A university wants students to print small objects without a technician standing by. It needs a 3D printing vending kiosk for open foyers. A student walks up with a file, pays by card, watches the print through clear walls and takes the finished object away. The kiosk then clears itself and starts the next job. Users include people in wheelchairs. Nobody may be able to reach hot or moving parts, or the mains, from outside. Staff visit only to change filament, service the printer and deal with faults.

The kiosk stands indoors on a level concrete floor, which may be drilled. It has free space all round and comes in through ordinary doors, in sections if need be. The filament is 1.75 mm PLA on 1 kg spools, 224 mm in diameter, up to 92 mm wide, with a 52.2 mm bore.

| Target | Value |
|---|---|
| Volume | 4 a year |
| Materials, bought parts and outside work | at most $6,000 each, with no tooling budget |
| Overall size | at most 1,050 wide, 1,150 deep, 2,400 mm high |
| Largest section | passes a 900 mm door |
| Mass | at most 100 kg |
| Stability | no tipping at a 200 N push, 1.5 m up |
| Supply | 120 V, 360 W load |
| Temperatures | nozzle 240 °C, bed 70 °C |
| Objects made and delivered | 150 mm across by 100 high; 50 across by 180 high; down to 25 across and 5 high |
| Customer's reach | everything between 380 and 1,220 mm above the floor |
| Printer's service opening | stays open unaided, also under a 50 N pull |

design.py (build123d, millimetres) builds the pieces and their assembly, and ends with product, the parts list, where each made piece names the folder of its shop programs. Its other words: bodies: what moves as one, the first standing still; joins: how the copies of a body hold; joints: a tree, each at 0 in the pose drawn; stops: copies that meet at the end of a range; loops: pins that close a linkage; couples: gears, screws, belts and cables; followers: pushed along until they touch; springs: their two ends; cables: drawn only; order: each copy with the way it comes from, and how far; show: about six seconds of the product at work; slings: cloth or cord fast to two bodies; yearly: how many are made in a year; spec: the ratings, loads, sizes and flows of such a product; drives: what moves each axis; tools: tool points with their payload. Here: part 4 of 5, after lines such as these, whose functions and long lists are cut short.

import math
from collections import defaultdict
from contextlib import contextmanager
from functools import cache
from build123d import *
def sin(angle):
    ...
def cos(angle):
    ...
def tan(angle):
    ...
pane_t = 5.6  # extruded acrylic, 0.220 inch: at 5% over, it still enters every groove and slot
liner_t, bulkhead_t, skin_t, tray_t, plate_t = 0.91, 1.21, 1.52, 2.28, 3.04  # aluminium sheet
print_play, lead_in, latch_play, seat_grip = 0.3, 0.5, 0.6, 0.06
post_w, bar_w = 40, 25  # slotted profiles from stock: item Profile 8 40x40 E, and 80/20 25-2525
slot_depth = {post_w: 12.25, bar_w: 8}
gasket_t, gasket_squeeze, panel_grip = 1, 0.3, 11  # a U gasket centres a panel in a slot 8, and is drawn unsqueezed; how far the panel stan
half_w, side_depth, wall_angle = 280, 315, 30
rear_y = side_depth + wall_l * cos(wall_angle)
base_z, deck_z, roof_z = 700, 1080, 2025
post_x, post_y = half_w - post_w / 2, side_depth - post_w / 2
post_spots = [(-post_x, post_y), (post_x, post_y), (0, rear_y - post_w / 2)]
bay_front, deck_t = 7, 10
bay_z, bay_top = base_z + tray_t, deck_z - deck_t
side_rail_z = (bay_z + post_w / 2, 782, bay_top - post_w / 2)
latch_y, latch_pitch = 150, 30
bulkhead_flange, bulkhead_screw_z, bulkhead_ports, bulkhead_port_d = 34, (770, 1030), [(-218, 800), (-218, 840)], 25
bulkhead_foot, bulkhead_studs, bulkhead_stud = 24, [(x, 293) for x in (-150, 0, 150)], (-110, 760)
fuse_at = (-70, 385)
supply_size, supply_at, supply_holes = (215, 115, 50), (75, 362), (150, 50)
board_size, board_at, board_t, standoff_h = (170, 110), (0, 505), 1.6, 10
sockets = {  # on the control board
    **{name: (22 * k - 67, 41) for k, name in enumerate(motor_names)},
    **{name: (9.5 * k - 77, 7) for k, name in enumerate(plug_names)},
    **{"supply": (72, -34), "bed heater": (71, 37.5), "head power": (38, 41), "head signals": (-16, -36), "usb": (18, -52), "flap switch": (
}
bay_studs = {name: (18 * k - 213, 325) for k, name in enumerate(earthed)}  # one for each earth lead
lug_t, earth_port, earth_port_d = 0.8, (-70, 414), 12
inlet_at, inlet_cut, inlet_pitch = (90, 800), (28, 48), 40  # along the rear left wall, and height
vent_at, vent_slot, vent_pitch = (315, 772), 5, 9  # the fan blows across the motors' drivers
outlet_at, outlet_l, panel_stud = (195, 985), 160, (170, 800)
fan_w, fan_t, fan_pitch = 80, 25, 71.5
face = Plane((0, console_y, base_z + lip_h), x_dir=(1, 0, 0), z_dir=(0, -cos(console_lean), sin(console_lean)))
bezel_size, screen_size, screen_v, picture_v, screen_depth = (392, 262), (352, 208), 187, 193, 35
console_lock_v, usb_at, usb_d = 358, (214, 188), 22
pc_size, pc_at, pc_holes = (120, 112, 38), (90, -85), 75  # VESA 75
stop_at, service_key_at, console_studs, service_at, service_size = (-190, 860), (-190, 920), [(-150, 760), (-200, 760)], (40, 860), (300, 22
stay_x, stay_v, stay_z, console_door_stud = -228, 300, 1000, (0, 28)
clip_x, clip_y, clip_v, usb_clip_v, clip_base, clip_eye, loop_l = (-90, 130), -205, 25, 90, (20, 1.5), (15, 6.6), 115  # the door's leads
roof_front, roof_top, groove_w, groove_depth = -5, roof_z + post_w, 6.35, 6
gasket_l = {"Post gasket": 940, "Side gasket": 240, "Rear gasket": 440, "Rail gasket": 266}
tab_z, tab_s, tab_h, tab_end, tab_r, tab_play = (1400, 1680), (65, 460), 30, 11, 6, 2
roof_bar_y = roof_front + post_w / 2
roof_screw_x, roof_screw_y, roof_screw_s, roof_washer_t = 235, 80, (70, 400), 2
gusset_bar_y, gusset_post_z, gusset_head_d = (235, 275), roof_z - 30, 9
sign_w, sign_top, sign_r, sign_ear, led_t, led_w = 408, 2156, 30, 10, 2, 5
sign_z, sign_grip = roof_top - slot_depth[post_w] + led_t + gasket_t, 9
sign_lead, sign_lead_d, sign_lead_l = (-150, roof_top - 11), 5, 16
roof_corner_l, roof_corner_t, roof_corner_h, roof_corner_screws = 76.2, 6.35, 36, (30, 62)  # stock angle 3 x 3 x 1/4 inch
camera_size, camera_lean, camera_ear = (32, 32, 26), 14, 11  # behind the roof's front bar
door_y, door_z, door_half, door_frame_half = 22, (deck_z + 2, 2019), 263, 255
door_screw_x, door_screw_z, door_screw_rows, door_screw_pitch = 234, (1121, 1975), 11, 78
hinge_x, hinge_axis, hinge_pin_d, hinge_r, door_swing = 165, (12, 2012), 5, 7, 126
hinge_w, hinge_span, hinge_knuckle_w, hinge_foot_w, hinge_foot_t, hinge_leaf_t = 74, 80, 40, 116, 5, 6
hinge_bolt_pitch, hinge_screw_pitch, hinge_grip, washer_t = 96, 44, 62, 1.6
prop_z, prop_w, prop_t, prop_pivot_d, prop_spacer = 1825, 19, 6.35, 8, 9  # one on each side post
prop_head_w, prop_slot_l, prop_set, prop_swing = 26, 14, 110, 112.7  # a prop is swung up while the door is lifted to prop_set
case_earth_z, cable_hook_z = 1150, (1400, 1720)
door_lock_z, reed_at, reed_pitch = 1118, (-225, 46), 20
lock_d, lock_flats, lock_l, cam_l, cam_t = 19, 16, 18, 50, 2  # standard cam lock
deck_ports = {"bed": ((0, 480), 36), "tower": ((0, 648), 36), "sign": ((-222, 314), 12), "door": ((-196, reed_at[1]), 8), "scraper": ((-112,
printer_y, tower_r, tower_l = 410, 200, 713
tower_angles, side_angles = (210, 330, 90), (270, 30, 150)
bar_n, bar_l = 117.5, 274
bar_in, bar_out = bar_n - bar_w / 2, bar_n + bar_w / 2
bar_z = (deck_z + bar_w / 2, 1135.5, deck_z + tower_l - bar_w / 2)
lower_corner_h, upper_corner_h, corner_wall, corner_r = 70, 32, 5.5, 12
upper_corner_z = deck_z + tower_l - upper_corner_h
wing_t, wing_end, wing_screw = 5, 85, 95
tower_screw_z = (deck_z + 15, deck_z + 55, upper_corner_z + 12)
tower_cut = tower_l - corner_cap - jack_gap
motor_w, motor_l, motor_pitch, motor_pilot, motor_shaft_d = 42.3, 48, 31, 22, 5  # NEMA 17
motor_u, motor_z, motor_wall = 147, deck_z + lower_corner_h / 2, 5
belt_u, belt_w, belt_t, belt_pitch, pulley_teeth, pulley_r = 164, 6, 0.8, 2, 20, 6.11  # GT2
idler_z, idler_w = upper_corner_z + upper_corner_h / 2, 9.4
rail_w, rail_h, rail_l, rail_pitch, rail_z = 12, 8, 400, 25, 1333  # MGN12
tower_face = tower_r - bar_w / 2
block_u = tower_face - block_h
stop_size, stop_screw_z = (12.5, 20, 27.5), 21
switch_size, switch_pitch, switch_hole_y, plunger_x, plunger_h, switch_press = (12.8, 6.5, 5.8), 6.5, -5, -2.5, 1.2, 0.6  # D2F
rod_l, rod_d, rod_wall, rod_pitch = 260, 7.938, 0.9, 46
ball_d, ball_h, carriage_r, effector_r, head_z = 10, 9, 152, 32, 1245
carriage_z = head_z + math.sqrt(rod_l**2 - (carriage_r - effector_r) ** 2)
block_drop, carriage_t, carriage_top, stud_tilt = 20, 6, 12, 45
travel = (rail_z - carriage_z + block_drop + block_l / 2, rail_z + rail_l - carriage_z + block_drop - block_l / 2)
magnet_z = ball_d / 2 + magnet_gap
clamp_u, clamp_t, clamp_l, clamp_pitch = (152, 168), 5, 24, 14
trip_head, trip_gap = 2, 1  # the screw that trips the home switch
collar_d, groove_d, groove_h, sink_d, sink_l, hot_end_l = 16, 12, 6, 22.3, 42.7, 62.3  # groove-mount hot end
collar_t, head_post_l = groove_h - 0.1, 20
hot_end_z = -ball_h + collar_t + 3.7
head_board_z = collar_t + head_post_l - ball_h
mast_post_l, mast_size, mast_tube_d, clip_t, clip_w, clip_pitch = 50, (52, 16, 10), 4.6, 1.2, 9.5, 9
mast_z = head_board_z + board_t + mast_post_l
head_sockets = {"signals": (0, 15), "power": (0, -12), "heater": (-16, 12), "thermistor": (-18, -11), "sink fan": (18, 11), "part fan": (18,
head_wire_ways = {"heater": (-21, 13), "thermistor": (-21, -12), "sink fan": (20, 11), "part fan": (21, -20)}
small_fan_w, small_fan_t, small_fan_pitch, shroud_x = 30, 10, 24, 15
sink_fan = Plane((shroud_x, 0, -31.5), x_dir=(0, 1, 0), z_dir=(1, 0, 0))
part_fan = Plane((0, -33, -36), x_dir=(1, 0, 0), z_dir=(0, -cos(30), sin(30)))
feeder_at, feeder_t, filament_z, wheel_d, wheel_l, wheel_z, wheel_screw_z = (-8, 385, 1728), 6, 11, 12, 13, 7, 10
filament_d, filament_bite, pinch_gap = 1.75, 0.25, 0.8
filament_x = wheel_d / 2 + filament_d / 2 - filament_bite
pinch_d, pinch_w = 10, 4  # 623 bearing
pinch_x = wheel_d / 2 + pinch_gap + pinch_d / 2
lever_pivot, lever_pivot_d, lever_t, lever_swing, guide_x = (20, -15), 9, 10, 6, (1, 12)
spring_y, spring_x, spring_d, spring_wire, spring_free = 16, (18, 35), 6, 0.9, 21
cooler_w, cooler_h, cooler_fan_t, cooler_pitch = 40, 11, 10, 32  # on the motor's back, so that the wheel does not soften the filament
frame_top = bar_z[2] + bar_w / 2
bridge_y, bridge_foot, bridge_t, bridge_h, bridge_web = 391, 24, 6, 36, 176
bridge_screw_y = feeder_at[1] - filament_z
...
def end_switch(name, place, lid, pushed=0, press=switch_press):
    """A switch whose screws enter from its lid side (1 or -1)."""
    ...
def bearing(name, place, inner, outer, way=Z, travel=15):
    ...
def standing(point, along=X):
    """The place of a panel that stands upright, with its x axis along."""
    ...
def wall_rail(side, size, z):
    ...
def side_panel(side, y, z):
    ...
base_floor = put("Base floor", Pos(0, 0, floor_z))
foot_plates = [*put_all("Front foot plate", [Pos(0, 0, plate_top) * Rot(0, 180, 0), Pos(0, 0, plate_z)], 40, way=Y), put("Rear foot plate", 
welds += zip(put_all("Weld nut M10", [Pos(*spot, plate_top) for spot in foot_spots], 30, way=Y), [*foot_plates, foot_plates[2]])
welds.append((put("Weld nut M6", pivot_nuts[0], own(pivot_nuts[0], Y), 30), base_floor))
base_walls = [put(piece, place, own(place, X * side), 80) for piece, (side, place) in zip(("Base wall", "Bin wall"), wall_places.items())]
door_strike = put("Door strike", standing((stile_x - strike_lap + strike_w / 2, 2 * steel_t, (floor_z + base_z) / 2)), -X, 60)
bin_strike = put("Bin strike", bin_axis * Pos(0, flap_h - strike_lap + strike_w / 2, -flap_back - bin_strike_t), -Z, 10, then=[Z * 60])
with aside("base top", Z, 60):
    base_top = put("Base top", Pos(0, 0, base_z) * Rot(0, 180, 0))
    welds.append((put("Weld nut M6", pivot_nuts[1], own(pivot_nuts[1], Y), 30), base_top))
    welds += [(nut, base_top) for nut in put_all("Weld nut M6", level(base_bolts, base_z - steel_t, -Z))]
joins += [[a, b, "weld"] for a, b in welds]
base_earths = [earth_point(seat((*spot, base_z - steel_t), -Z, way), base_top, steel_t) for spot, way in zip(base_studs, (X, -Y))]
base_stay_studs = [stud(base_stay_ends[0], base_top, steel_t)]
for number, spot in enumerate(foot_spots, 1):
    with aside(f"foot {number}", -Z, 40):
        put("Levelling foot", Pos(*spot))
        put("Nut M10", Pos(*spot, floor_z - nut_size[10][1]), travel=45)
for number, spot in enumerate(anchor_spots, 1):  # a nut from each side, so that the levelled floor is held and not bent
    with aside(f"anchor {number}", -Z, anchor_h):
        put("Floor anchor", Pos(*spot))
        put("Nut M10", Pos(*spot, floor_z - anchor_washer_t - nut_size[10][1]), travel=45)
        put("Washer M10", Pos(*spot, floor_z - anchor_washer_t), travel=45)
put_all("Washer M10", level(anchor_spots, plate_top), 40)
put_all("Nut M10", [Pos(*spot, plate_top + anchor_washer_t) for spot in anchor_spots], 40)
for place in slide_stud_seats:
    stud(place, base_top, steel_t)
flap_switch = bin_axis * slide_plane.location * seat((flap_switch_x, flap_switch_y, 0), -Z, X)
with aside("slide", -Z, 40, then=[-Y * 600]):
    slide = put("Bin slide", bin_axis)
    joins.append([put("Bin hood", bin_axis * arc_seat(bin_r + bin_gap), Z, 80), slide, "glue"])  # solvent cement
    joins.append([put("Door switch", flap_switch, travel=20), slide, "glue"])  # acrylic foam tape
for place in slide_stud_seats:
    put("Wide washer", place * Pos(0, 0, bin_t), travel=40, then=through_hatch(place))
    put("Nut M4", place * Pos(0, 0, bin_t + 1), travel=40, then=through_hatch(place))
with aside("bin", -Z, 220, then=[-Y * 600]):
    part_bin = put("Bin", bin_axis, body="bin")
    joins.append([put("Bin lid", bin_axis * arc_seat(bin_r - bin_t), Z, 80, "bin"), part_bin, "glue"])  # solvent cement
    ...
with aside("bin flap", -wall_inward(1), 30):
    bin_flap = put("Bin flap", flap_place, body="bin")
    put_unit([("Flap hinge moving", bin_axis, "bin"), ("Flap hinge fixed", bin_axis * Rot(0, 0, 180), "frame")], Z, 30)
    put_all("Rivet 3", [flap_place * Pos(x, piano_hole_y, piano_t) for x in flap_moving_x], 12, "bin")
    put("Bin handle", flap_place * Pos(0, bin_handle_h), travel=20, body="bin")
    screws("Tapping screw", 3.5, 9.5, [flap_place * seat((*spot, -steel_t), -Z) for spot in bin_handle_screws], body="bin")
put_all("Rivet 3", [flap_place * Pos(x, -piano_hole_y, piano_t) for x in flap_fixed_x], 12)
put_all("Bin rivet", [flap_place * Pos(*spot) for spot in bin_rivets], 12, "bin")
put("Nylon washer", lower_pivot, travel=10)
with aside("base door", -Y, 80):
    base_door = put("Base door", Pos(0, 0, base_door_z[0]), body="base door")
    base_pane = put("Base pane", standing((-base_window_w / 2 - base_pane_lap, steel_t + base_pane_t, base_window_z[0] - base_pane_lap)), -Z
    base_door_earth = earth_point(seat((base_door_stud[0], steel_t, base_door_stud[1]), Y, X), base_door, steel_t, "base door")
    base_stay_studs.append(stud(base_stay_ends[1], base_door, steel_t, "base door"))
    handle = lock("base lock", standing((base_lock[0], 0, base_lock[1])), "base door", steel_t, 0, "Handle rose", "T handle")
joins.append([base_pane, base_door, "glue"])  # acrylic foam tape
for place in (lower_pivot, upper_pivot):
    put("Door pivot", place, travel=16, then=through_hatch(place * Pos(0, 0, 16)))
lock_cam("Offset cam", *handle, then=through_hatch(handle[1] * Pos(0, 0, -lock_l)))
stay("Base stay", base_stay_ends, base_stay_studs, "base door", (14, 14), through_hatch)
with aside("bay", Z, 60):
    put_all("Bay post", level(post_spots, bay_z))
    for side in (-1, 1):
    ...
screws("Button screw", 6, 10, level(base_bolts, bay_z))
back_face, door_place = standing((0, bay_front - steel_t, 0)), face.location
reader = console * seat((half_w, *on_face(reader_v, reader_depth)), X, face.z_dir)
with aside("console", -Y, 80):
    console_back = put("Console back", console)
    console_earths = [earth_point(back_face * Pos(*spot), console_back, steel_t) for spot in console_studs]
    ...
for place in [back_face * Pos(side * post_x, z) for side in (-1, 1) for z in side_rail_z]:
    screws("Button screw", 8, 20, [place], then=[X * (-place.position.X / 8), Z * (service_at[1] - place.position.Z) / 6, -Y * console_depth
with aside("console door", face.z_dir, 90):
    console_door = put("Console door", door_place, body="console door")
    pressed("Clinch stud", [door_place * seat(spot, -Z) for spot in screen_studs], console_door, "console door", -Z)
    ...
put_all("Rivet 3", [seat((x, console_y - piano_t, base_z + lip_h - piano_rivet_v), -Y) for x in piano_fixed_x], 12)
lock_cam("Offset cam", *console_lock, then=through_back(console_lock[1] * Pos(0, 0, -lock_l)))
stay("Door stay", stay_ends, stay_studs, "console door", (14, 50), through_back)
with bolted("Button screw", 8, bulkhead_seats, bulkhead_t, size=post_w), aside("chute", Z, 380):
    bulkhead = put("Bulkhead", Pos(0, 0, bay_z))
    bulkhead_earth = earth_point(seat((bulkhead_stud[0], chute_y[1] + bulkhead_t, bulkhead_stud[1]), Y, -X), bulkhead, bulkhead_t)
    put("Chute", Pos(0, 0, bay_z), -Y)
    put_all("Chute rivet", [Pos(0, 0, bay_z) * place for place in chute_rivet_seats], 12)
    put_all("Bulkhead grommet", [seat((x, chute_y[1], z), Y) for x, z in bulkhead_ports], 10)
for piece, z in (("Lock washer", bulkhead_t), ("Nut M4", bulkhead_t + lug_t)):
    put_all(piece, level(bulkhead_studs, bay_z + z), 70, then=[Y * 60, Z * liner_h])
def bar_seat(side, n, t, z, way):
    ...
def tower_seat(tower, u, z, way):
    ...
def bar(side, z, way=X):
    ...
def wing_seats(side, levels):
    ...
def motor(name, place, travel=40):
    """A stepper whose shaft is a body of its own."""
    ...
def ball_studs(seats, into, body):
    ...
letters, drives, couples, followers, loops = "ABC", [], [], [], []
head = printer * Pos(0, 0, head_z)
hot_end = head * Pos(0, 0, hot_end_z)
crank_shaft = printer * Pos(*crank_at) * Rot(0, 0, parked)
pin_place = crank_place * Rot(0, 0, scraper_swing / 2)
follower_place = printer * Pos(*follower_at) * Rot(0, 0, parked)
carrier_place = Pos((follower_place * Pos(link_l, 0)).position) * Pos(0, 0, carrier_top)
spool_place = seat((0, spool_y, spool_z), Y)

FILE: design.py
with aside("deck", Z, 300):
    deck = put("Deck", Pos(0, 0, deck_z))
    for side in (-1, 1):
        deck_seats = [seat(point + Z * bay_top, Z, wall_way(side)) for wall, point in deck_screws if wall == side]
        with aside(f"rear rail {len(places['Rear rail']) + 1}", -Z, 30):
            put("Rear rail", wall_rail(side, bar_w, bay_top - bar_w / 2))
            slot_nuts(deck_seats, 4)
        screws("Button screw", 4, 16, deck_seats, deck_t)
    gear_motor = put_unit([("Gear motor", crank_place * Pos(0, 0, bay_top), "frame"), ("Gear motor shaft", crank_shaft * Pos(0, 0, bay_top), "scraper")], -Z, 40)
    screws("Countersunk screw", 3, 16, level(gearbox_screws, deck_z))
    scraper_shaft = put("Scraper shaft", crank_shaft * Pos(0, 0, shaft_z), body="scraper")
    screws("Set screw", 4, 5, [crank_shaft * seat((0, gear_shaft_d / 2, shaft_screw_z), Y)], 5, "scraper")
    cross_pin = pressed("Cross pin", [pin_place * seat((gear_shaft_d / 2 + 0.1, 0, cross_pin_z), X)], scraper_shaft, "scraper")[0]
    for name, place, lid, pushed in zip(("parked switch", "swept switch"), scraper_switches, (-1, 1), (scraper_press, 0)):
        followers.append({"joint": name, "between": [end_switch(name, place, lid, pushed, scraper_press), cross_pin], "toward": 1})
    put("Door switch", Pos(*reed_at, deck_z))
    screws("Tapping screw", 2, 12, level(deck_pilots[-2:], deck_z + switch_size[2]))
    put("Fan", printer * Pos(0, 0, deck_z))
    screws("Tapping screw", 4.8, 22, level(bed_fan_screws, bay_top, -Z))

    with aside("printer frame", Z, 130):
        put_all("Lower corner", [tower * Pos(tower_r, 0, deck_z) for tower in towers])
        for number, side in enumerate(sides, 1):
            with aside(f"lower side {number}", direction(side, X), 60):
                bar(side, bar_z[0])
                put("Skirt", side * standing((bar_n - pane_t / 2, 0.2 - bar_l / 2, skirt_z[0]), Y), Y)
                bar(side, bar_z[1], -Y)
                slot_nuts(wing_seats(side, bar_z[:2]))
            screws("Cap screw", 5, 12, wing_seats(side, bar_z[:2]), wing_t)
        for letter, tower in zip(letters, towers):
            place = tower * seat((motor_u, 0, motor_z), X, Y)
            with aside(f"motor {letter}", direction(tower, -X), 30):
                case, shaft = motor(f"motor {letter}", place)
                pulley = put("Pulley", place * Pos(0, 0, belt_u - motor_u), travel=25, body=f"motor {letter}")
                screws("Set screw", 3, 5, [place * seat((0, 7, belt_u - motor_u - pulley_face / 2 - pulley_hub / 2), Y)], body=f"motor {letter}")
            screws("Cap screw", 3, 8, [place * Pos(*spot) for spot in motor_holes], motor_wall)
            drives.append({"joint": f"carriage {letter}", "by": [case, shaft], "rated": 60, "peak": 63, "speed": 200})  # 0.62 N m x 0.707 in microsteps give 69 N; about 30 N are left at full speed
        for number, (letter, tower) in enumerate(zip(letters, towers), 1):
            body, centre = f"carriage {letter}", tower * Pos(carriage_r, 0, carriage_z)
            clamp_seats = [tower_seat(tower, tower_r + bar_w / 2, z, X) for z in tower_screw_z]
            with aside(f"tower {letter}", Z, 90):
                put("Tower", tower * Pos(tower_r, 0, deck_z))
                slot_nuts(clamp_seats)
                rail_place = tower_seat(tower, tower_face, rail_z, -X)
                with bolted("Cap screw", 10, [rail_place * Pos(x, 0) for x in rail_holes[::3]], rail_h - 4.5, 3):
                    _, rail_block = put_unit([("Rail", rail_place, "frame"), ("Rail block", tower_seat(tower, tower_face, carriage_z - block_drop, -X), body)], Z, 30)
                ends = [tower * seat((tower_face, 0, z), way, -X) for z, way in ((rail_z, -Z), (rail_z + rail_l, Z))]
                with bolted("Cap screw", 12, [end * seat((0, 0, stop_screw_z), X, Z) for end in ends], wing_t):
                    low, high = put_all("End stop", ends, way=X)
                plunger = end_switch(f"home switch {letter}", ends[1] * seat((stop_size[0] + switch_size[2] / 2, 0, stop_switch_z), X, -Y), 1)
                carriage = put("Carriage", centre, -X, 30, body)
                trip_screw = put("Trip screw", centre * trip_seat * Pos(0, 0, trip_gap), Z, 12, body)
                screws("Cap screw", 3, 6, [centre * place for place in block_screws], -3, body)
                ball_studs([centre * place for place in carriage_studs], carriage, body)
            screws("Button screw", 5, 12, clamp_seats[:2], corner_wall)
            # The controller keeps the nozzle within 170 across and 250 high; run alone, a carriage would drive the head into bed or tower
            joint(body, "slide", "frame", tower * Pos(block_u, 0, carriage_z - block_drop), range=list(travel))
            end_stops(body, (travel[0], rail_block, low), (travel[1], rail_block, high))
            followers.append({"joint": f"home switch {letter}", "between": [plunger, trip_screw], "toward": 1})
            couples.append({"follows": f"motor {letter}", "drive": body, "ratio": 360 / (belt_pitch * pulley_teeth), "between": [f"Pulley-{number}", carriage], "belt": f"Belt-{number}"})
            couples.append({"follows": f"idler {letter}", "drive": f"motor {letter}", "between": [f"Idler-{number}", f"Pulley-{number}"], "belt": f"Belt-{number}"})
        with aside("top frame", Z, 50):
            for letter, tower in zip(letters, towers):
                corner = put("Upper corner", tower * Pos(tower_r, 0, upper_corner_z))
                pressed("Insert M5", [tower * Pos(tower_r, 0, frame_top)], corner)
                axle = tower * seat((belt_u, 0, idler_z), X, Z)
                put_unit([("Idler", axle, f"idler {letter}"), ("Idler hub", axle, "frame")], X, 30)
                put("Nut M5", axle * Pos(0, 0, idler_w / 2 + 3), X, 30)
                screws("Cap screw", 5, 30, [tower * seat((motor_u, 0, idler_z), -X)])
                joint(f"idler {letter}", "hinge", "frame", axle)
            for number, side in enumerate(sides, 1):
                with aside(f"upper side {number}", direction(side, X), 60):
                    upper_bar = bar(side, bar_z[2])
                    slot_nuts(wing_seats(side, bar_z[2:]))
                    joins.append([put("Light strip", bar_seat(side, bar_n, 0, bar_z[2] - bar_w / 2, -Z), travel=10), upper_bar, "glue"])
                screws("Cap screw", 5, 12, wing_seats(side, bar_z[2:]), wing_t)
        screws("Set screw", 5, 10, level(tower_spots, deck_z + tower_cut - 0.2), 10)  # its point sits in the tower's core
        for z in cable_hook_z:
            with bolted("Cap screw", 12, [tower_seat(towers[2], tower_r + bar_w / 2, z, X)], wing_t):
                put("Cable hook", printer * Pos(0, tower_r + bar_w / 2, z), Y, 20)
        screws("Button screw", 5, 12, [tower_seat(tower, tower_r + bar_w / 2, tower_screw_z[2], X) for tower in towers], corner_wall)
        for letter, tower in zip(letters, towers):
            benches[-1].append({"put": [copy_of("Belt", tower * Pos(belt_u, 0, motor_z))], "in_place": "wound"})
            put("Belt clamp", tower * Pos(clamp_u[0], pulley_r, carriage_z - block_drop), -X, 40, f"carriage {letter}")
            screws("Tapping screw", 2.9, 13, [tower * Pos(carriage_r, 0, carriage_z) * place for place in clamp_screws], belt_t + clamp_t, f"carriage {letter}")
    screws("Countersunk screw", 5, 25, level(tower_spots, bay_top, -Z))

    # Bed and scraper: shims under the plate are chosen to bring the glass parallel to the blade's sweep
    for side in sides:
        with bolted("Cap screw", 12, [bar_seat(side, bar_in, 0, bar_z[1], -X)], wing_t, then=[direction(side, -X) * 40, Z * tower_l]):
            mount = put("Bed mount", side * Pos(bar_n, 0, mount_z), travel=40)
        pressed("Insert M3", [side * Pos(bed_screw_r, 0, bed_z - shim_t)], mount)
        put("Bed shim", side * Pos(bed_screw_r, 0, bed_z - shim_t), travel=10)
    for side, piece in ((-1, "Left apron"), (1, "Right apron")):
        apron_seats = [printer * Pos(*spot, mount_z) for spot in apron_screws(side)]
        with bolted("Countersunk screw", 16, apron_seats, apron_lift + pane_t):
            put_all("Apron spacer", apron_seats)
            put(piece, printer * Pos(0, 0, mount_z + apron_lift), travel=40)
    with bolted("Countersunk screw", 25, [bar_seat(sides[2], *spot, mount_z, Z) for spot in bracket_screws], bracket_t), aside("scraper bracket", Z, 110):
        bracket = put("Scraper bracket", bracket_place)
        inner, outer = bearing("Shaft bearing", crank_shaft * Pos(0, 0, shaft_bearing_z), "scraper", "frame", -Z)
    put("Washer M5", follower_place * Pos(0, 0, bracket_top), travel=10)
    joins += [[outer, bracket, "press"], [inner, scraper_shaft, "press"]]
    with aside("bed", Z, 40):
        bed_plate = put("Bed plate", printer * Pos(0, 0, bed_z))
        joins.append([put("Bed heater", printer * Pos(0, 0, bed_z - heater_t), -Z), bed_plate, "glue"])
    screws("Countersunk screw", 3, 8, [printer * place for place in level(bed_screws, bed_z + plate_t)])
    bed_pad = put("Bed pad", printer * Pos(0, 0, bed_z + plate_t), travel=40)
    joins += [[bed_pad, bed_plate, "rests"], [put("Bed glass", printer * Pos(0, 0, glass_z - glass_t), travel=40), bed_pad, "rests"]]
    with aside("blade", Z, 40):
        carrier = put("Blade carrier", carrier_place, body="blade")
        joins.append([put("Blade skid", carrier_place, -Z, 10, "blade"), carrier, "glue"])
        put("Blade", carrier_place * blade_plane.location, body="blade")
        put("Blade fence", carrier_place * blade_plane.location * Pos(0, 0, blade_t), body="blade")
        screws("Button screw", 3, 6, [carrier_place * blade_plane.location * Pos(*spot) for spot in blade_screws], blade_t + fence_t, "blade")
    pivots = [(crank_shaft * Pos(link_l, 0, carrier_top), "blade", "scraper"), (follower_place * Pos(link_l, 0, carrier_top), "blade", "follower"), (follower_place * Pos(0, 0, carrier_top), "frame", "follower")]
    for place, fixed, _ in pivots:
        put("Pivot shim", place, travel=10, body=fixed)
    for piece, place, body in (("Scraper crank", crank_shaft, "scraper"), ("Scraper follower", follower_place, "follower")):
        with aside(piece.lower(), Z, 30):
            link = put(piece, place * Pos(0, 0, link_z), body=body)
            for pivot, fixed, _ in (pivot for pivot in pivots if pivot[2] == body):
                joins.append([bearing("Pivot bearing", pivot * Pos(0, 0, shim_t), fixed, body, -Z)[1], link, "press"])
    for place, fixed, _ in pivots:
        screws("Button screw", 5, 16 if fixed == "frame" else 12, [place], shim_t + pivot_bearing[2], fixed, then=[Z * 20, direction(sides[2], X) * 200])
    put("Wide washer", crank_shaft * Pos(0, 0, link_z + link_t), travel=10, body="scraper")
    screws("Button screw", 4, 10, [crank_shaft * Pos(0, 0, link_z + link_t + 1)], body="scraper")
    joint("scraper", "hinge", "frame", crank_shaft * Pos(0, 0, shaft_bearing_z + 3), range=[-scraper_swing, 0])
    joint("follower", "hinge", "frame", pivots[2][0] * Pos(0, 0, 3))
    joint("blade", "hinge", "scraper", pivots[0][0] * Pos(0, 0, 3))
    loops.append({"between": ["follower", "blade"], "at": (pivots[1][0] * Pos(0, 0, 3)).position, "axis": Z})
    drives.append({"joint": "scraper", "by": gear_motor, "rated": 15, "peak": 15, "speed": 12})  # 0.65 N m x 0.707 x 50 x 0.8 give 18 N m at rest and 16 on the cutting stroke, which runs at half speed

    # Feeder and spool
    def top_seats(spots):
        return [seat((x, y, frame_top), Z, wall_way(1 if x > 0 else -1)) for x, y in spots]

    with bolted("Cap screw", 12, top_seats(bridge_bolts), bridge_t), aside("bridge", Z, 130):
        feed_motor = motor("feed", feeder)
        cooler = feeder * seat((0, 0, -motor_l), -Z, X)
        cooler_fan = cooler * Pos(0, 0, cooler_h)
        cooler_sink, _ = put_unit([("Cooler sink", cooler, "frame"), ("Cooler fan", cooler_fan, "frame")], Z, 30)
        joins.append([cooler_sink, feed_motor[0], "glue"])  # heat-conducting tape
        put("Feed wheel", feeder * Pos(0, 0, wheel_z), travel=25, body="feed")
        screws("Set screw", 3, 4, [feeder * seat((0, wheel_d / 2, wheel_z + wheel_screw_z), Y)], body="feed")
        feeder_body = put("Feeder body", feeder, travel=30)
        screws("Countersunk screw", 3, 10, [feeder * Pos(*motor_holes[k]) for k in (0, 1, 3)], feeder_t)
        with aside("feeder lever", direction(feeder), 25):
            lever = put("Feeder lever", feeder, body="lever")
            pinch = feeder * Pos(pinch_x, 0, filament_z - pinch_w / 2)
            inner, _ = bearing("Pinch bearing", pinch, "lever", "pinch roller", -X)
            pin = pressed("Pinch pin", [feeder * Pos(pinch_x, 0, feeder_depth - lever_t)], lever, "lever", -Z)[0]
        joins.append([inner, pin, "press"])
        lever_place = feeder * Pos(*lever_pivot, feeder_depth + print_play)
        put("Wide washer", lever_place, travel=10)
        screws("Tapping screw", 3.5, 16, [lever_place], 1)
        feeder_spring = put("Feeder spring", feeder * seat((spring_x[0], spring_y, filament_z), X, Z), X, 20)
        feeder_mouth = feeder * seat((filament_x, -motor_w / 2, filament_z), -Y, X)
        pressed("Insert M6", [feeder_mouth], feeder_body)
        put("Tube coupling", feeder_mouth, travel=10)
        bridge = put("Feeder bridge", Pos(0, bridge_y, frame_top))
        eye, feeder_inlet = [Pos(0, bridge_y, frame_top) * place for place in guide_ends]
        pressed("Insert M6", [eye, feeder_inlet], bridge)
        put_all("Tube coupling", [eye, feeder_inlet], 10)
        put("Cable hanger", Pos(0, bridge_screw_y, frame_top), -Y, 30)
        screws("Tapping screw", 3.5, 16, level(bridge_screws, frame_top), bridge_t)
    joint("lever", "hinge", "frame", lever_place * Pos(0, 0, -lever_t / 2), -Z, range=[0, lever_swing])
    end_stops("lever", (0, lever, feeder_body), (lever_swing, lever, feeder_body))
    joint("pinch roller", "hinge", "lever", pinch * Pos(0, 0, pinch_w / 2))
    drives.append({"joint": "feed", "by": feed_motor, "rated": 0.4, "peak": 0.4, "speed": 380})  # 0.62 N m x 0.707 give 0.44
    with bolted("Cap screw", 12, top_seats(stand_bolts), bridge_t):
        stand = put("Spool stand", Pos(0, stand_y, frame_top))
    with aside("spool", Z, 160):  # the axle stays in one piece; a spool slides on and off over the bobbin
        hub_front, hub_rear = spool_place * Pos(0, 0, -hub_t), spool_place * Pos(0, 0, hub_l - hub_t)
        hub = put("Spool hub", hub_front, body="spool")
        joins.append([bearing("Spool bearing", hub_front, "frame", "spool", -Z)[1], hub, "press"])
        screws("Cap screw", 8, 130, [hub_front * seat((0, 0, 0), -Z)])
        put("Hub spacer", hub_front * Pos(0, 0, 7), travel=130)
        joins.append([bearing("Spool bearing", hub_rear * seat((0, 0, 0), -Z), "frame", "spool", -Z, 45)[1], hub, "press"])
        bobbin = put("Stand spacer", hub_rear, travel=40)
        put("Axle nut", hub_rear * Pos(0, 0, bobbin_l), travel=20)
        spool, _ = put_unit([("Spool", spool_place, "spool"), ("Filament coil", spool_place * Pos(0, 0, 3), "spool")], Z, 130)
    joins += [[bobbin, stand, "rests"], [spool, hub, "rests"]]
    joint("spool", "hinge", "frame", spool_place * Pos(0, 0, spool_w / 2))

    rods = []
    for letter, tower in zip(letters, towers):
        for number, side in enumerate((-1, 1), 1):
            top, bottom = [(tower * Pos(r, side * rod_pitch / 2, z)).position for r, z in ((carriage_r, carriage_z), (effector_r, head_z))]
            name, upper, lower = f"rod {letter}{number}", seat(top, bottom - top), seat(bottom, top - bottom)
            with aside(name, bottom - top, 15):
                tube = put("Rod tube", upper * Pos(0, 0, tube_z), body=name)
                for end, place in (("upper", upper), ("lower", lower)):
                    with aside(f"{name} {end} cup", -direction(place), 25):
                        cup = put("Rod cup", place, body=name)
                        pressed("Magnet", [place * Pos(0, 0, magnet_z)], cup, name, travel=30)
                    joins.append([tube, cup, "press"])
            joint(name, "ball", f"carriage {letter}", upper, range=[-35, 35])
            rods.append((name, lower))
    with aside("head", -Z, 22, then=[-Y * printer_y]):
        effector = put("Effector", head, body="head")
        ball_studs([head * place for place in effector_studs], effector, "head")
        put("Head fan", head * part_fan.location, -X, 50, "head")
        put("Head fan", head * sink_fan.location, travel=20, body="head")
        screws("Tapping screw", 2.9, 16, [head * place for place in part_fan_screws + sink_fan_screws], small_fan_t, "head")
        hot_parts = [(piece, hot_end, "head") for piece in ("Heat sink", "Heat break", "Heater block", "Nozzle")]
        put_unit([*hot_parts, ("Heater cartridge", hot_end * heater_seat, "head"), ("Thermistor", hot_end * thermistor_seat, "head")], -Z, 60)
        collar_place = head * Pos(0, 0, -ball_h)
        put("Collar", collar_place, Y, 20, "head", then=[Z * 30])
        screws("Cap screw", 3, 30, [collar_place * pinch_seat], body="head", then=[Z * 30])
        screws("Tapping screw", 2.9, 13, [collar_place * place for place in level(collar_screws, collar_t)], body="head")
        put("Tube coupling", hot_end, travel=12, body="head")
    put_all("Board post", [collar_place * place for place in level(head_posts, collar_t)], 70, "head", then=[-Y * printer_y])
    put("Head board", head * Pos(0, 0, head_board_z), body="head", then=[-Y * printer_y])
    put_all("Mast post", [head * place for place in level(head_posts, head_board_z + board_t)], 60, "head", then=[-Y * printer_y])
    mast = head * Pos(0, 0, mast_z)
    with aside("cable mast", Z, 60, then=[-Y * printer_y]):
        put("Cable mast", mast, body="head")
        put_all("P-clip", [mast * place for place in mast_clips], 10, "head")
        screws("Tapping screw", 2.9, 13, [mast * place * Pos(clip_pitch, 0) for place in mast_clips], 2 * clip_t, "head")
    screws("Button screw", 3, 16, [mast * place for place in level(head_posts, mast_size[2])], body="head", then=[Z * 60, -Y * printer_y])
    joint("head", "ball", rods[0][0], rods[0][1], -Z, range=[-35, 35])
    loops += [{"between": [name, "head"], "type": "ball", "at": place.position, "axis": direction(place)} for name, place in rods[1:]]

    # Posts, with the tabs for the rear panes and the door's props
    put_all("Case post", [Pos(*spot, deck_z) * Rot(0, 0, turn) for spot, turn in zip(post_spots, (180, 0))])
    put("Rear post", Pos(*post_spots[2], deck_z))
    screws("Countersunk screw", 8, 30, level(post_spots, bay_top, -Z))
    case_earth = seat((0, rear_y - post_w, case_earth_z), -Y, -Z)
    with bolted("Button screw", 10, [case_earth], 1 + 2 * lug_t, 4, post_w):  # the hammer nut's teeth cut through the anodising
        for piece, z in (("Wide washer", 0), ("Lock washer", 1), ("Earth lug", 1 + lug_t)):
            put(piece, case_earth * Pos(0, 0, z), travel=10)
    for z in tab_z:
        tabs = [("Side tab", seat((side * (half_w - post_w), post_y, z), X * -side, Y)) for side in (-1, 1)] + [("Rear tab", seat((0, rear_y - post_w, z), -Y, X))]
        for piece, place in tabs:
            with bolted("Button screw", 12, [place * Rot(0, 0, 90)], pane_t + 1, size=post_w):
                put(piece, place, travel=10)
                put("Washer M5", place * Pos(0, 0, pane_t), travel=10)
    props = []
    for side, name in ((-1, "left prop"), (1, "right prop")):
        prop_seat = seat((side * (half_w - post_w), post_y, prop_z), X * -side, -Z)
        slot_nuts([prop_seat], 6, post_w)
        put("Wide washer M6", prop_seat, travel=10)
        put("Prop spacer", prop_seat * Pos(0, 0, washer_t), travel=10)
        middle = prop_seat * Pos(0, 0, washer_t + prop_spacer + prop_t / 2) * Rot(90 + 90 * side, 0, 0)
        props.append((name, put("Door prop", middle * Pos(0, 0, -prop_t / 2), Z * -side, 10, name), middle))
        put("Prop pivot", prop_seat * Pos(0, 0, washer_t), travel=30)
screws("Button screw", 4, 20, [lug * Pos(0, 0, deck_t) for lug in deck_lugs])

# ---- Rear panels and latches
panel_earths = []
for side, piece in ((-1, "Inlet panel"), (1, "Service panel")):
    with bolted("Button screw", 8, [wall_seat(side, *spot) for spot in panel_screws], skin_t), aside(piece.lower(), -wall_inward(side), 50):
        panel = put(piece, wall_seat(side, 0, bay_z))
        panel_earths.append(earth_point(wall_seat(side, *panel_stud) * seat((0, 0, 0), -Z, -Y), panel, skin_t))
        if side < 0:
            inlet, vent = [wall_seat(side, *spot, -skin_t) for spot in (inlet_at, vent_at)]
            put("Mains inlet", inlet)
            inlet_seats = [inlet * Pos(end * inlet_pitch / 2, 0) for end in (-1, 1)]
            screws("Button screw", 3, 8, inlet_seats, 3)
            put_all("Nut M3", [place * seat((0, 0, -skin_t), -Z, Y) for place in inlet_seats], 35)
            put("Fan", vent * Pos(0, 0, -skin_t - fan_t), -Z)
            screws("Tapping screw", 4.8, 22, [vent * Pos(*spot) for spot in grid((0, 0), fan_pitch, fan_pitch)])
for side in (-1, 1):
    place = seat((side * half_w, latch_y, side_rail_z[2]), X * side, Y * side)
    with bolted("Button screw", 10, [place * Pos(end * latch_pitch / 2, 0) for end in (-1, 1)], 3, size=post_w):
        put("Section latch", place, travel=20)

# ---- Case and roof: the roof comes down with the door on it
pane_h, side_pane_w = clear_z[1] - clear_z[0], side_depth - post_w - door_y - pane_t + panel_grip
side_gaskets = [("Side gasket", 6, pane_h, 0), ("Post gasket", side_pane_w, groove_depth + 2 + gasket_l["Post gasket"], -90)]
side_panes = [glazed("Side pane", side_panel(side, door_y + pane_t, clear_z[0]), 30, *side_gaskets) for side in (-1, 1)]
joins += [[side_pane, deck, "rests"] for side_pane in side_panes]  # their end play is less than the groove is deep
for side in (-1, 1):
    place = standing(on_wall(side, pane_span[0], post_w / 2, clear_z[0]), wall_way(side)) * Pos(0, 0, -pane_t / 2)
    glazed("Rear pane", place, 30, ("Rear gasket", (pane_span[1] - pane_span[0] - gasket_l["Rear gasket"]) / 2, pane_h, 0))
    tab_seats = [wall_seat(side, s, z, pane_inside) for s in tab_s for z in tab_z]
    screws("Nylon screw", 6, 20, tab_seats, pane_t)
    put_all("Nylon nut", [place * seat((0, 0, -pane_t), -Z, X) for place in tab_seats], 14)
roof_mid, door_face = roof_z + post_w / 2, standing((0, door_y, 0))
hinges = [Pos(side * hinge_x, *hinge_axis) for side in (-1, 1)]
hinge_seats = [seat((side * hinge_x + k * hinge_bolt_pitch / 2, roof_bar_y, roof_z), -Z, X) for side in (-1, 1) for k in (-1, 1)]

with aside("roof", Z, roof_top - deck_z):
    front_bar = put("Roof front bar", seat((-half_w, roof_bar_y, roof_mid), X, Y))
    joins.append([put("Sign light", Pos(0, roof_bar_y, sign_z - gasket_t - led_t), Z, 20), front_bar, "glue"])
    pressed("Lead bush", [seat((sign_lead[0], roof_front + post_w, sign_lead[1]), Y)], front_bar)
    glazed("Sign", standing((0, roof_bar_y + pane_t / 2, sign_z)), 30, ("Sign gasket", sign_w / 2 + sign_ear, 0, 180))
    camera = Pos(0, roof_front + post_w, roof_mid)
    with bolted("Button screw", 10, [camera * camera_screw], 3, size=post_w):
        put("Camera", camera, Y)
    for side in (-1, 1):
        put("Roof side bar", seat((side * post_x, roof_front, roof_mid), Y, X * -side))
        put("Roof rear bar", wall_rail(side, post_w, roof_mid), -X)
    for side, turn in ((-1, 0), (1, 90)):
        heel = Pos(side * (half_w - post_w), roof_front + post_w, roof_mid) * Rot(0, 0, turn)
        slot_nuts([heel * place for place in roof_corner_seats], size=post_w, then=[-Z * post_w])
        put("Roof corner", heel, -Z, post_w)
        screws("Button screw", 5, 16, [heel * place for place in roof_corner_seats], roof_corner_t, then=[-Z * post_w])
    with bolted("Button screw", 10, [seat(point + Z * roof_top, Z, along) for along, point in roof_screws], skin_t, size=post_w):
        put("Roof cover", Pos(0, 0, roof_top), travel=110)
    for number, side in enumerate((-1, 1), 1):
        x = side * (half_w - post_w)
        on_bar = [seat((x, y, roof_mid), X * -side, Y) for y in gusset_bar_y]
        slot_nuts(on_bar, size=post_w, then=[-Z * post_w])
        with aside(f"gusset {number}", -Z, 80):
            gusset = put("Post gusset", standing((x - (plate_t if side > 0 else 0), post_y, gusset_post_z), Y))
            pressed("Clinch nut", [seat((x - side * plate_t, post_y, gusset_post_z), X * -side)], gusset)
        screws("Button screw", 5, 10, on_bar, plate_t, then=[-Z * post_w])
    with bolted("Button screw", 12, hinge_seats, hinge_foot_t, size=post_w):
        for number, place in enumerate(hinges, 1):
            with aside(f"hinge {number}", -Z, 30):
                hinge_foot = put("Hinge foot", place)
                hinge_leaf = put("Hinge leaf", place, -Z, 30, "case door")
                screws("Cap screw", hinge_pin_d, 70, [place * seat((-hinge_grip / 2, 0, 0), -X)])  # the leaf turns on its plain shank
                put("Stop nut", place * seat((hinge_grip / 2, 0, 0), X, Y), travel=14)
    with aside("case door", -Z, 80):
        case_door = put("Case door", door_face * Pos(0, door_z[0], -pane_t), body="case door")
        door_frame = put("Door frame", door_face * Pos(0, door_z[0], -2 * pane_t), -Z, body="case door")
        screws("Nylon screw", 6, 20, [door_face * Pos(*spot) for spot in door_screws if spot not in keeper_screws], body="case door")
        screws("Nylon screw", 6, 25, [door_face * Pos(*spot) for spot in keeper_screws], body="case door")
        for number, side in enumerate((-1, 1), 1):
            place = door_face * seat((side * door_screw_x, keeper_z, -2 * pane_t), -Z, X * -side)
            with aside(f"prop keeper {number}", Y, 20):
                keeper = put("Prop keeper", place, body="case door")
                pressed("Keeper insert", [place * keeper_face * seat((0, 0, -pane_t), -Z)], keeper, "case door")
                put("Washer M6", place * keeper_face, travel=10, body="case door")
                put("Keeper pin", place * keeper_pin, travel=14, body="case door")
        door_nuts = put_all("Nylon nut", [door_face * seat((*spot, -2 * pane_t - (pane_t if spot in keeper_screws else 0)), -Z, X) for spot in door_screws], 12, "case door")
        joins.append([put("Door magnet", Pos(reed_at[0], door_y + 2 * pane_t, door_z[0] + 2), Y, 20, "case door"), door_frame, "glue"])
        for side, name in ((-1, "left lock"), (1, "right lock")):
            lock_cam("Straight cam", *lock(name, door_face * Pos(side * hinge_x, door_lock_z), "case door", 2 * pane_t, -90))
    outside = [door_face * Pos(*spot, hinge_leaf_t) for spot in hinge_screws]
    inside = [door_face * seat((*spot, -2 * pane_t), -Z, X) for spot in hinge_screws]
    put_all("Washer M6", outside, 12, "case door")
    screws("Button screw", 6, 30, outside, washer_t, "case door")
    put_all("Washer M6", inside, 14, "case door")
    put_all("Nut M6", [place * Pos(0, 0, washer_t) for place in inside], 12, "case door")
put_all("Wide washer M8", level(post_spots[:2], roof_top + skin_t), 10)  # they bridge the side bars' slots
screws("Button screw", 8, 60, level(post_spots[:2], roof_top + skin_t), roof_washer_t)
screws("Button screw", 8, 20, level(post_spots[2:], roof_top + skin_t))
screws("Cap screw", 5, 35, [seat((side * (half_w - slot_depth[post_w]), post_y, gusset_post_z), X * side) for side in (-1, 1)])
unlocked = {"left lock": 90, "right lock": 90}
joint("case door", "hinge", "frame", hinges[0], -X, range=[0, door_swing], holds_by="hand", after=unlocked)
for (name, door_prop, middle), screw in zip(props, keeper_screws[1::2]):
    joint(name, "hinge", "frame", middle, -Z, range=[0, prop_swing], holds_by="hand", after={**unlocked, "case door": prop_set})
    end_stops(name, (prop_swing, door_prop, door_nuts[door_screws.index(screw)]))
end_stops("case door", (0, case_door, side_panes[0]), (door_swing, hinge_leaf, hinge_foot))



def run(d, *points, body="frame"):
    """The stations of a cable along straight stretches, bent round each corner at over three diameters."""
    points = [Vector(point) for point in points]
    ways = [(b - a).normalized() for a, b in zip(points, points[1:])]
    stations = [(points[0], ways[0])]
    for corner, before, after in zip(points[1:], ways, ways[1:]):
        back = 3.2 * d * tan(before.get_angle(after) / 2)
        stations += [(corner - before * back, before), (corner + after * back, after)]
    return [[body, point, way] for point, way in [*stations, (points[-1], ways[-1])]]


def lead(d, finish, *points, body="frame", then=()):
    cables.append({"d": d, "finish": finish, "through": [*run(d, *points, body=body), *then]})


def spot(place, *point):
    return (place * Pos(*point)).position


def from_board(socket, height=790):
    """Up from a socket of the control board."""
    x, y = board_at[0] + sockets[socket][0], board_at[1] + sockets[socket][1]
    return [Vector(x, y, base_z + standoff_h + board_t + 1), Vector(x, y, height)]


def to_tower(socket, lane):
    """Up behind the rear tower, over its corner and down into the top frame."""
    y = deck_ports["tower"][0][1]
    return [*from_board(socket), (lane, y, 960), (lane, y, frame_top + 17), (lane, 544, frame_top + 17)]


def to_bed(socket, lane):
    """Up into the printer's lower frame."""
    return [*from_board(socket), (lane, deck_ports["bed"][0][1], 960)]


def to_front(lane, y, port=0):
    """Through one of the bulkhead's grommets in one of six lanes, and forward beside the chute."""
    x, z = bulkhead_ports[port][0] + 6 * cos(60 * lane), bulkhead_ports[port][1] + 6 * sin(60 * lane)
    return [Vector(x, 335, z), Vector(x, y, z)]


def to_console(lane, x, y, port=0):
    """Round the chute, and in at the console's back."""
    rear, corner = to_front(lane, 24 + 5 * lane, port)
    return [rear, corner, Vector(x, corner.Y, corner.Z), Vector(x, y, corner.Z)]


def from_stud(name, height):
    """Up from a lead's own lug on the bay's floor."""
    x, y, _ = corner = spot(bay_earths[name], 30, 0, 2)
    return [spot(bay_earths[name], 17, 0, 2), corner, Vector(x, y, height)]


def to_lug(lug, lift=12):
    return [spot(lug, 45, 0, lift), spot(lug, 27, 0, 2), spot(lug, 17, 0, 2)]


def door_lead(d, finish, pair, lane, before, after):
    """A lead to the console's door. Between a clip on the floor and one on the door it lies in a loop along the hinge, 240 long:
    the clips are 50 apart when the door is shut, and 85 when it is open. The points after the loop are in the door's axes."""
    lift = clip_base[1] + clip_eye[1] / 2
    fixed, moving = spot(floor_clips[pair], -6, lane, lift), spot(door_clips[pair], -6, -lane, lift)
    turn = spot(door_clips[pair], -loop_l, 4 - lane, 28)
    beyond = run(d, moving, moving + X * 30, *[spot(door_place, *point) for point in after], body="console door")
    lead(d, finish, *before, Vector(before[-1].X, fixed.Y, fixed.Z), fixed, then=[["frame", turn, face.y_dir], *beyond])


def terminal(y):
    """A screw of the power supply's terminal strip."""
    return Vector(supply_at[0] - supply_size[0] / 2 + 8, y, bay_z + 24)


# Rails
#   120 V: inlet with switch and 6.3 A fuse in the live core -> power supply.
#   Earth: inlet -> a stud of its own on the bay's floor. From that floor, each from its own stud and lug: supply, bulkhead, both rear panels, case,
#   console and base; from a second stud in console and base, their doors.
#   12 V, 30 A: power supply -> control board (20 A); and through a 5 A fuse -> PC (2.5 A) and screen (1 A).
#   12 V lasting, fuse 3 A: lights, sign, fans, relay coil, and the 5 V regulator for the controller.
#   12 V switched, through the relay. Its coil lies in series with the door switch, the service stop and a transistor that a watchdog holds on only
#   while the controller sends pulses: the relay drops if the controller hangs, or sees a heater run away or a thermistor fail.
#   The service key, behind the console's locked door, bridges the door switch, so that the nozzle can be zeroed on a feeler gauge or changed hot
#   with the case open. Its second contact tells the controller, which then only jogs, at 10 mm/s, while the screen is touched; the stop still acts.
#     fuse 15 A -> bed heater (10 A); fuse 10 A -> five DRV8825 drivers and the nozzle's heater (3.3 A).
#     The drivers bear 1.5 A a phase uncooled, and the vent fan blows on them; the scraper's is set to 1.2 A, the others to 1.5 A.
# Drives and sensors, each with its own plug on the control board
#   motors A, B, C: drivers 1 to 3, four cores each, through the deck inside the lower frame; home switches A, B, C: behind the rear tower.
#   scraper motor: driver 4, under the deck; parked and swept switches: through the deck beside the crank.
#   flap switch: through the bay's floor. While the bin is open, it puts driver 4 to sleep and tells the controller to wait.
#   feeder motor: driver 5, behind the rear tower; its cooler's fan is fed from the end of the last light strip. No motor has a brake or an encoder.
#   bed heater, bed thermistor, bed fan: two MOSFETs and an analogue input. Vent fan, lights and sign are always on.
#   head: a heavy pair for the heater; a Category 5 cable for the thermistor and both fans. The head board hands them on.
#   On each board, plugs of one kind have one pin-out. JST XH 2: lasting 12 V loads; PH 3: switched fans; PH 2: thermistors and end switches; XH 4: motors;
#   XA 2: door switch; VH 2: service stop (on the head: heater); PH 4: service key; XH 3: flap switch. The supply's XT60 on the board is male, the bed's female.
#   PC: USB to the control board, card reader, front socket, touch screen and camera. It charges a job, and starts the next, only when the camera
#   shows bed, blade and chute clear; if not, it sweeps again and then calls the key holder.
cables, dark, grey, red, earth = [], "black rubber", "#55555c plastic", "#a3281e plastic", "#7fa32a plastic"

inlet_back, inlet_earth, port = spot(inlet, 0, 6, -32), spot(inlet, 0, -14, -32), Vector(*earth_port)
lead(7, dark, inlet_back, inlet_back + wall_inward(-1) * 40, (-120, 315, inlet_back.Z - 24), terminal(315) + Z * 56, terminal(315))
lead(3, earth, *from_stud("inlet", inlet_earth.Z), inlet_earth)
lead(3, earth, *from_stud("supply", 760), terminal(335) + Z * 34, terminal(335))
lead(3, earth, *from_stud("bulkhead", bulkhead_stud[1]), *to_lug(bulkhead_earth))
lead(3, earth, *from_stud("base", 750), port + Vector(-1.7, 0, 750), port + Vector(-1.7, 0, 660), *to_lug(base_earths[0], 26))
rear, *onward = to_console(1, -85, -20)
lead(3, earth, *from_stud("console", rear.Z), rear, *onward, *to_lug(console_earths[0]))
sag = [["frame", (-335, 45, 540), (0.3, -1, 0)], ["base door", spot(base_door_earth, 45, 25, 12), (-0.3, -0.3, 1)], ["base door", spot(base_door_earth, 17, 0, 2), -X]]
lead(3, earth, spot(base_earths[1], 17, 0, 2), spot(base_earths[1], 30, 0, 2), spot(base_earths[1], 30, 0, 60), then=sag)
for name, lug in zip(("inlet panel", "service panel"), panel_earths):
    lead(3, earth, *from_stud(name, 740), (bay_studs[name][0] + 10, 438, 745), *to_lug(lug, 24))
case_lug, y = spot(case_earth, 17, 0, lug_t + 3), deck_ports["tower"][0][1] + 11
lead(3, earth, *from_stud("case", 860), (0, y, 980), (0, y, deck_z + 12), case_lug - Z * 18, case_lug)
lead(7, red, terminal(405), terminal(405) + Z * 50, *reversed(from_board("supply", bay_z + 74)))

pc_left, pc_right, pc_z = pc_at[0] - pc_size[0] / 2, pc_at[0] + pc_size[0] / 2, base_z + 22
usb_plug = from_board("usb")[0] + Z * 3
fuse_in, *fuse_out = [Vector(fuse_at[0], fuse_at[1] - y, bay_z + 34) for y in (15, 30, 37)]
lead(4, red, terminal(fuse_in.Y), terminal(fuse_in.Y) + Z * 26, fuse_in + Z * 16, fuse_in)
lead(4, red, fuse_out[0], fuse_out[0] + Z * 64, *to_console(0, 5.5, -45), (5.5, -45, pc_z), (pc_left, -45, pc_z))
lead(4, dark, usb_plug, usb_plug - Y * 28, usb_plug + Vector(0, -28, 80), *to_console(5, -20, -65), (-20, -65, pc_z), (pc_left, -65, pc_z))
lead(3.5, dark, (pc_right, -60, pc_z), (215, -60, pc_z), spot(reader, 0, 0, -60), spot(reader, 0, 0, 0))
screen_edge, lug = screen_v - bezel_size[1] / 2, console_earths[1]
door_lead(6, dark, 0, -4, [Vector(pc_left, -95, pc_z), Vector(-10, -95, pc_z)], [(-30, clip_v - 4, -20), (-30, screen_edge, -20)])
door_lead(4, red, 0, 1.3, [fuse_out[1], fuse_out[1] + Z * 58, *to_console(4, -55, -20), Vector(-55, -150, 712)], [(-45, clip_v + 1.3, -20), (-45, screen_edge, -20)])
door_lead(3, earth, 0, 5, [spot(lug, 17, 0, 2), spot(lug, 30, 0, 2), spot(lug, 30, -10, 40), Vector(-65, -160, 709)], [(console_door_stud[0] + x, console_door_stud[1], -4) for x in (-30, -17)])
to_socket = [(usb_at[0], v, z) for v, z in ((clip_v, -6), (usb_clip_v + 30, -6), (usb_at[1] - 38, -52), (usb_at[1], -52), (usb_at[1], -24))]
door_lead(4, dark, 1, 0, [Vector(pc_right, -90, pc_z), Vector(185, -90, pc_z)], to_socket)

stop_back = spot(back_face, *stop_at, -38)
lead(3, dark, *from_board("service stop"), *to_front(2, 240), (stop_at[0], 90, stop_at[1]), stop_back)
lead(3.5, dark, *from_board("service key"), *to_front(1, 240, 1), (service_key_at[0], 90, service_key_at[1]), spot(back_face, *service_key_at, -38))
(x, y), _ = deck_ports["door"]
lead(2.5, dark, *from_board("door switch"), *to_front(3, 200), (x, y, 1000), (x, y, deck_z + 11), (reed_at[0] + 7, y, deck_z + 11))
lead(2.5, dark, *from_board("flap switch", 770), port + Vector(1.7, 0, 770), port + Vector(1.7, 0, 465), spot(flap_switch, 70, 0, 11), spot(flap_switch, 7, 0, 11))
(x, y), _ = deck_ports["sign"]
under_roof = [(x + 2.5, y, sign_lead[1]), (sign_lead[0], 120, sign_lead[1]), (sign_lead[0], roof_bar_y + led_w / 2, sign_lead[1])]
lead(2.5, dark, *from_board("sign"), (x + 2.5, y, 920), *under_roof)
camera_lead, (rear, *onward) = spot(camera, -camera_size[0] / 2, 20, 4), to_console(4, -5, -80, 1)
down = [camera_lead, camera_lead - X * 60, (x - 2, y, camera_lead.Z), (x - 2, y, 930), rear + Y * 15]
lead(3.5, dark, *down, *onward, (-5, -80, pc_z + 10), (pc_left, -80, pc_z + 10))
vent_lead = spot(vent, 30, fan_w / 2, -skin_t - fan_t / 2)
lead(2.5, dark, *from_board("vent fan", vent_lead.Z + 30), vent_lead + Z * 30, vent_lead)

motor_plugs = [tower * Pos(motor_u - motor_l + 4.5, -motor_w / 2 - 5, motor_z) for tower in towers]
port_y = deck_ports["bed"][0][1]
lead(4, dark, *to_bed("motor A", -13), (-13, port_y, motor_z), spot(motor_plugs[0], 0, -22), motor_plugs[0].position)
lead(4, dark, *to_bed("motor B", 8), (8, port_y, motor_z + 8), (40, 400, motor_z + 8), spot(motor_plugs[1], -30, -20), spot(motor_plugs[1], 0, -20), motor_plugs[1].position)
lead(4, dark, *to_bed("motor C", 13), (13, port_y, motor_z), spot(motor_plugs[2], -34, -18), spot(motor_plugs[2], 0, -18), motor_plugs[2].position)
lead(6, red, *to_bed("bed heater", 2), (2, port_y, bed_z - heater_t))
lead(2.5, dark, *to_bed("bed thermistor", -3.5), (-3.5, port_y, bed_z - heater_t))
lead(2.5, dark, *to_bed("bed fan", -8), (-8, port_y, deck_z + 15), (-8, printer_y + fan_w / 2, deck_z + 15))

gear_plug = crank_place * Pos(-motor_w / 2 - 5, 0, bay_top - gearbox_l - gear_motor_l + 4.5)
lead(4, dark, *from_board("scraper motor"), spot(gear_plug, -16, 0, -55), spot(gear_plug, -16, 0), gear_plug.position)
(x, y), _ = deck_ports["scraper"]
for name, place, lane, rise in zip(("parked switch", "swept switch"), scraper_switches, (1.5, -1.5), (22, 16)):
    bend, end = spot(place, switch_size[0] / 2 + 8.1, -4), spot(place, switch_size[0] / 2, -4)
    lead(2.5, dark, *from_board(name), (x, y + lane, 940), (x, y + lane, bend.Z + rise), bend + Z * rise, bend, end)

under_frame = upper_corner_z - 6
for letter, tower, lane, side in zip(letters, towers, (-12, 1, -15), (-1, 1, 1)):
    switch = tower * Pos(tower_face - stop_size[0] - switch_size[2] / 2, 0, under_frame - 1)
    way = [spot(switch, -50, side * 38), spot(switch, 0, side * 38), spot(switch, 0, side * switch_size[0] / 2)]
    lead(2.5, dark, *to_tower(f"home switch {letter}", lane), (lane, 544, under_frame - 1), *([(lane * 3, 470, under_frame - 1), *way] if letter != "C" else way[1:]))
feeder_plug = feeder * Pos(-motor_w / 2 - 5, 0, 4.5 - motor_l)
lead(4, dark, *to_tower("feeder motor", -8), (-8, 544, feeder_at[2]), spot(feeder_plug, -22, 0, -50), spot(feeder_plug, -22, 0), feeder_plug.position)
light_pads = [[side * Pos(bar_n, end * 100, bar_z[2] - bar_w / 2 - led_t) for end in (-1, 1)] for side in sides]
lead(2.5, dark, *to_tower("lights", -3), (-3, 544, under_frame - 4), spot(light_pads[1][1], 0, 0, -15), light_pads[1][1].position)
for a, b in ((light_pads[1][0], light_pads[0][1]), (light_pads[0][0], light_pads[2][1])):
    lead(2.5, dark, a.position, spot(a, 0, 0, -9), spot(b, 0, 0, -9), b.position)
last_pad, cooler_lead = light_pads[2][0].position, spot(cooler_fan, -cooler_w / 2, -10, cooler_fan_t / 2)
lead(2.5, dark, last_pad, (last_pad.X, last_pad.Y, cooler_lead.Z), (last_pad.X, cooler_lead.Y, cooler_lead.Z), cooler_lead)

for name, lane, (x, y), bow, clip in zip(("signals", "power"), (6, 12.5), hanger_ways, (0, 8), mast_clips):
    socket, grip = spot(head, *head_sockets[name], head_board_z + board_t + 1), (mast * clip * p_clip_eye).position
    held = [["head", point, -Z] for point in (grip + Z * 14, grip - Z * 7, socket + Z * 22, socket)]
    sag = [["frame", (bow - 22, 280, 1530), (-0.1, -0.05, -1)], ["head", grip + Vector(-10, -28, 75), (0.2, 0.8, -1)], *held]
    lead(head_cable_d, grey, *to_tower(f"head {name}", lane), (lane, 544, 1736), (x, 440, 1736), (x, y, 1736), (x, y, hanger_at[1] - 20), then=sag)
head_ends = {
    "heater": [spot(hot_end * heater_seat, 0, 0, -10), (-21, 7.5, 0)],
    "thermistor": [spot(hot_end * thermistor_seat, 0, 0, -7.5), (-18.5, 13, 0)],
}
for name, (end, (x, y, _)) in head_ends.items():
    through, socket = spot(head, *head_wire_ways[name], -ball_h), spot(head, *head_sockets[name], head_board_z - 1)
    lead(2.5, "PTFE", end, (x, end.Y, end.Z), through - Z * 16, through + Z * 4, socket, body="head")
for name, start in (("sink fan", [spot(head, 20, 11, -16.5)]), ("part fan", [spot(head * part_fan.location, 15, 6, 5), spot(head * part_fan.location, 26, 6, 5), spot(head, 21, -20, -19)])):
    lead(2.5, dark, *start, spot(head, *head_wire_ways[name], -ball_h + 4), spot(head, *head_sockets[name], head_board_z - 1), body="head")

# The filament runs off the coil's underside into the eye, through a clear tube to the feeder, and on to the head; both tubes are PTFE 4 x 2.
coil = [["frame", (0, spool_y + spool_w / 2, spool_z - coil_d / 2 - filament_d / 2), X], ["frame", (eye_x[0], eye_y, eye_z), X], ["frame", spot(eye, 0, 0, -7), X]]
cables.append({"d": filament_d, "finish": "#dc5632 plastic", "through": coil})
guide = [["frame", (170, 398, 1840), (0, -1, 0.3)], ["frame", (125, 360, 1858), -X], ["frame", (42, 369, 1858), (-1, 0.1, 0)], ["frame", spot(feeder_inlet, 0, 0, 15), -Z], ["frame", spot(feeder_inlet, 0, 0, 11), -Z]]
lead(4, "clear", spot(eye, 0, 0, 11), spot(eye, 0, 0, 15), then=guide)
bow = [["frame", (-100, 335, 1520), -Z], ["head", spot(mast, 0, 0, mast_size[2] + 12), -Z], ["head", spot(hot_end, 0, 0, 11), -Z]]
lead(4, "white plastic", spot(feeder_mouth, 0, 0, 11), spot(feeder_mouth, 0, 0, 20), then=bow)


def carriages(x, y, height):
    """The three carriages' moves that put the nozzle at x, y from the middle of the bed, and height above the glass."""
    rise = height - (head_z + hot_end_z - hot_end_l - glass_z)
    spans = [math.hypot((carriage_r - effector_r) * cos(angle) - x, (carriage_r - effector_r) * sin(angle) - y) for angle in tower_angles]
    return {f"carriage {letter}": round(head_z + rise + math.sqrt(rod_l**2 - span**2) - carriage_z, 1) for letter, span in zip(letters, spans)}


def made(material, finish, *pieces, **more):
    return {piece: {"folder": piece.lower().replace(" ", "_"), "material": material, "finish": finish, **more} for piece in pieces}


def bought(name, material, finish, grams, *threads):
    return {"bought": name, "material": material, "finish": finish, "grams": grams, **({"threads": list(threads)} if threads else {})}


def thread(d, start, end, male=False, pitch=None):
    """A thread between two points, or between two heights on the z axis."""
    ends = [Vector(0, 0, p) if isinstance(p, (int, float)) else Vector(p) for p in (start, end)]
    return {"male": male, "d": d, "pitch": pitch or {3: 0.5, 4: 0.7, 5: 0.8, 6: 1, 10: 1.5}[d], "from": ends[0], "to": ends[1]}


def tapped(d, spots, z0, z1):
    return [thread(d, (*spot, z0), (*spot, z1)) for spot in spots]


pale, cream, ivory, orange = "#b5b2a9 paint", "#efe9d6 paint", "#ece4d8 plastic", "#d9542b plastic"
silver, steel, black = "#b9b8b2 anodised", "mild steel S235", "black plastic"
stepper = "stepper motor NEMA 17 x 48, 1.8 degrees, 0.62 N m, 1.5 A"
geared = "stepper motor NEMA 17 x 60, 0.65 N m, 1.2 A, with precision planetary gearbox 50:1 for 20 N m, keyed shaft 10"
cooler_unit = "cooler 40 x 40, heat sink with fan 12 V 1 W, self-adhesive"
hot_end_unit = "groove-mount hot end for 1.75 mm filament, nozzle 0.4, heater cartridge 12 V 40 W, NTC thermistor 100k"
lock_thread = thread(lock_d, 0, 0.2 - lock_l, True, 1)
plug_thread = thread(4, 0.1 - lock_l - cam_t, 8 - lock_l)
pieces = {
    **made("steel DC01", pale, "Base wall", "Bin wall", "Bin flap", "Base floor", "Door strike", "Console back", "Console floor", "Left cheek", "Right cheek", "Console door"),
    **made(steel, pale, "Front foot plate", "Rear foot plate", "Bin strike"),
    **made("steel DC01", cream, "Base top"),
    **made("steel DC01", "black paint", "Base door"),
    **made("aluminium 6063-T6", silver, "Bay post", "Side rail", "Rear rail", "Case post", "Rear post", "Roof front bar", "Roof side bar", "Roof rear bar"),
    **made("aluminium 6063-T6", "#211c1a anodised", "Tower", "Frame bar"),
    **made("aluminium 5052-H32", "aluminium", "Bay floor", "Chute", "Bulkhead", "Inlet panel", "Service panel", "Bin stop", "Post gusset", "Bed plate"),
    **made("aluminium 5052-H32", pale, "Roof cover"),
    **made("aluminium 6061-T6", "aluminium", "Deck lug", "Roof corner", "Door prop", "Rod tube", "Collar", "Hub spacer", "Stand spacer", "Scraper bracket", "Scraper crank", "Scraper follower", "Blade carrier"),
    **made("acrylic", "clear", "Side pane", "Rear pane", "Case door", "Door frame"),
    **made("PET", "clear", "Side tab", "Rear tab", "Prop keeper", "Left apron", "Right apron"),
    **made("acrylic", "translucent #4a4cf0 plastic", "Sign"),
    **made("acrylic", "#42433c plastic", "Base pane"),
    **made("acrylic", "#aaa89e plastic", "Bay strip"),
    **made("acrylic", black, "Bay side panel", "Skirt"),
    **made("ABS", black, "Bin", "Bin lid", "Bin hood", "Bin slide"),
    **made("phenolic laminate", "#f6f0e2 plastic", "Deck"),
    **made("ABS", ivory, "Lower corner", "Upper corner", "End stop", "Carriage", "Belt clamp", "Effector", "Cable mast", "Feeder body", "Feeder lever", "Cable hanger", "Bed mount"),
    **made("PETG", orange, "Feeder bridge", "Spool stand"),
    **made("PETG", black, "Hinge foot", "Hinge leaf", "Bin handle", "Spool hub", "Cable hook"),
    **made("acetal (POM)", "white plastic", "Rod cup"),
    **made("stainless steel 303", "stainless steel", "Feed wheel"),
    **made("stainless steel 304", "stainless steel", "Blade fence"),
    **made("alloy steel 42CrMo4", "blackened steel", "Scraper shaft"),
    **made("spring steel", "steel", "Blade", "Feeder spring"),
    **made("FR4", "green", "Control board"),
    **made("FR4", "red", "Head board"),
    **{piece: {"bought": f"{standards[kind]} {piece.split()[-1]}", **({"finish": "white plastic", "material": "PA6"} if kind == "Nylon screw" else {})} for piece, (kind, _, _) in screw_sizes.items()},
    **{f"Nut M{d}": {"bought": f"ISO4032 M{d}"} for d in nut_size},
    **{f"Slot nut M{d}": bought(f"hammer nut M{d} for slot 6", steel, "zinc steel", 1.5, thread(d, *slot_nut_z[bar_w])) for d in (3, 4, 5)},

    **{f"Slot 8 nut M{d}": bought(f"hammer nut M{d} for slot 8", steel, "zinc steel", 4, thread(d, *slot_nut_z[post_w])) for d in (4, 5, 6)},
    **{piece: bought(f"U gasket for slot 8 and 5.6 mm panels, {length} long", "rubber EPDM", "black rubber", round(0.04 * length)) for piece, length in gasket_l.items()},
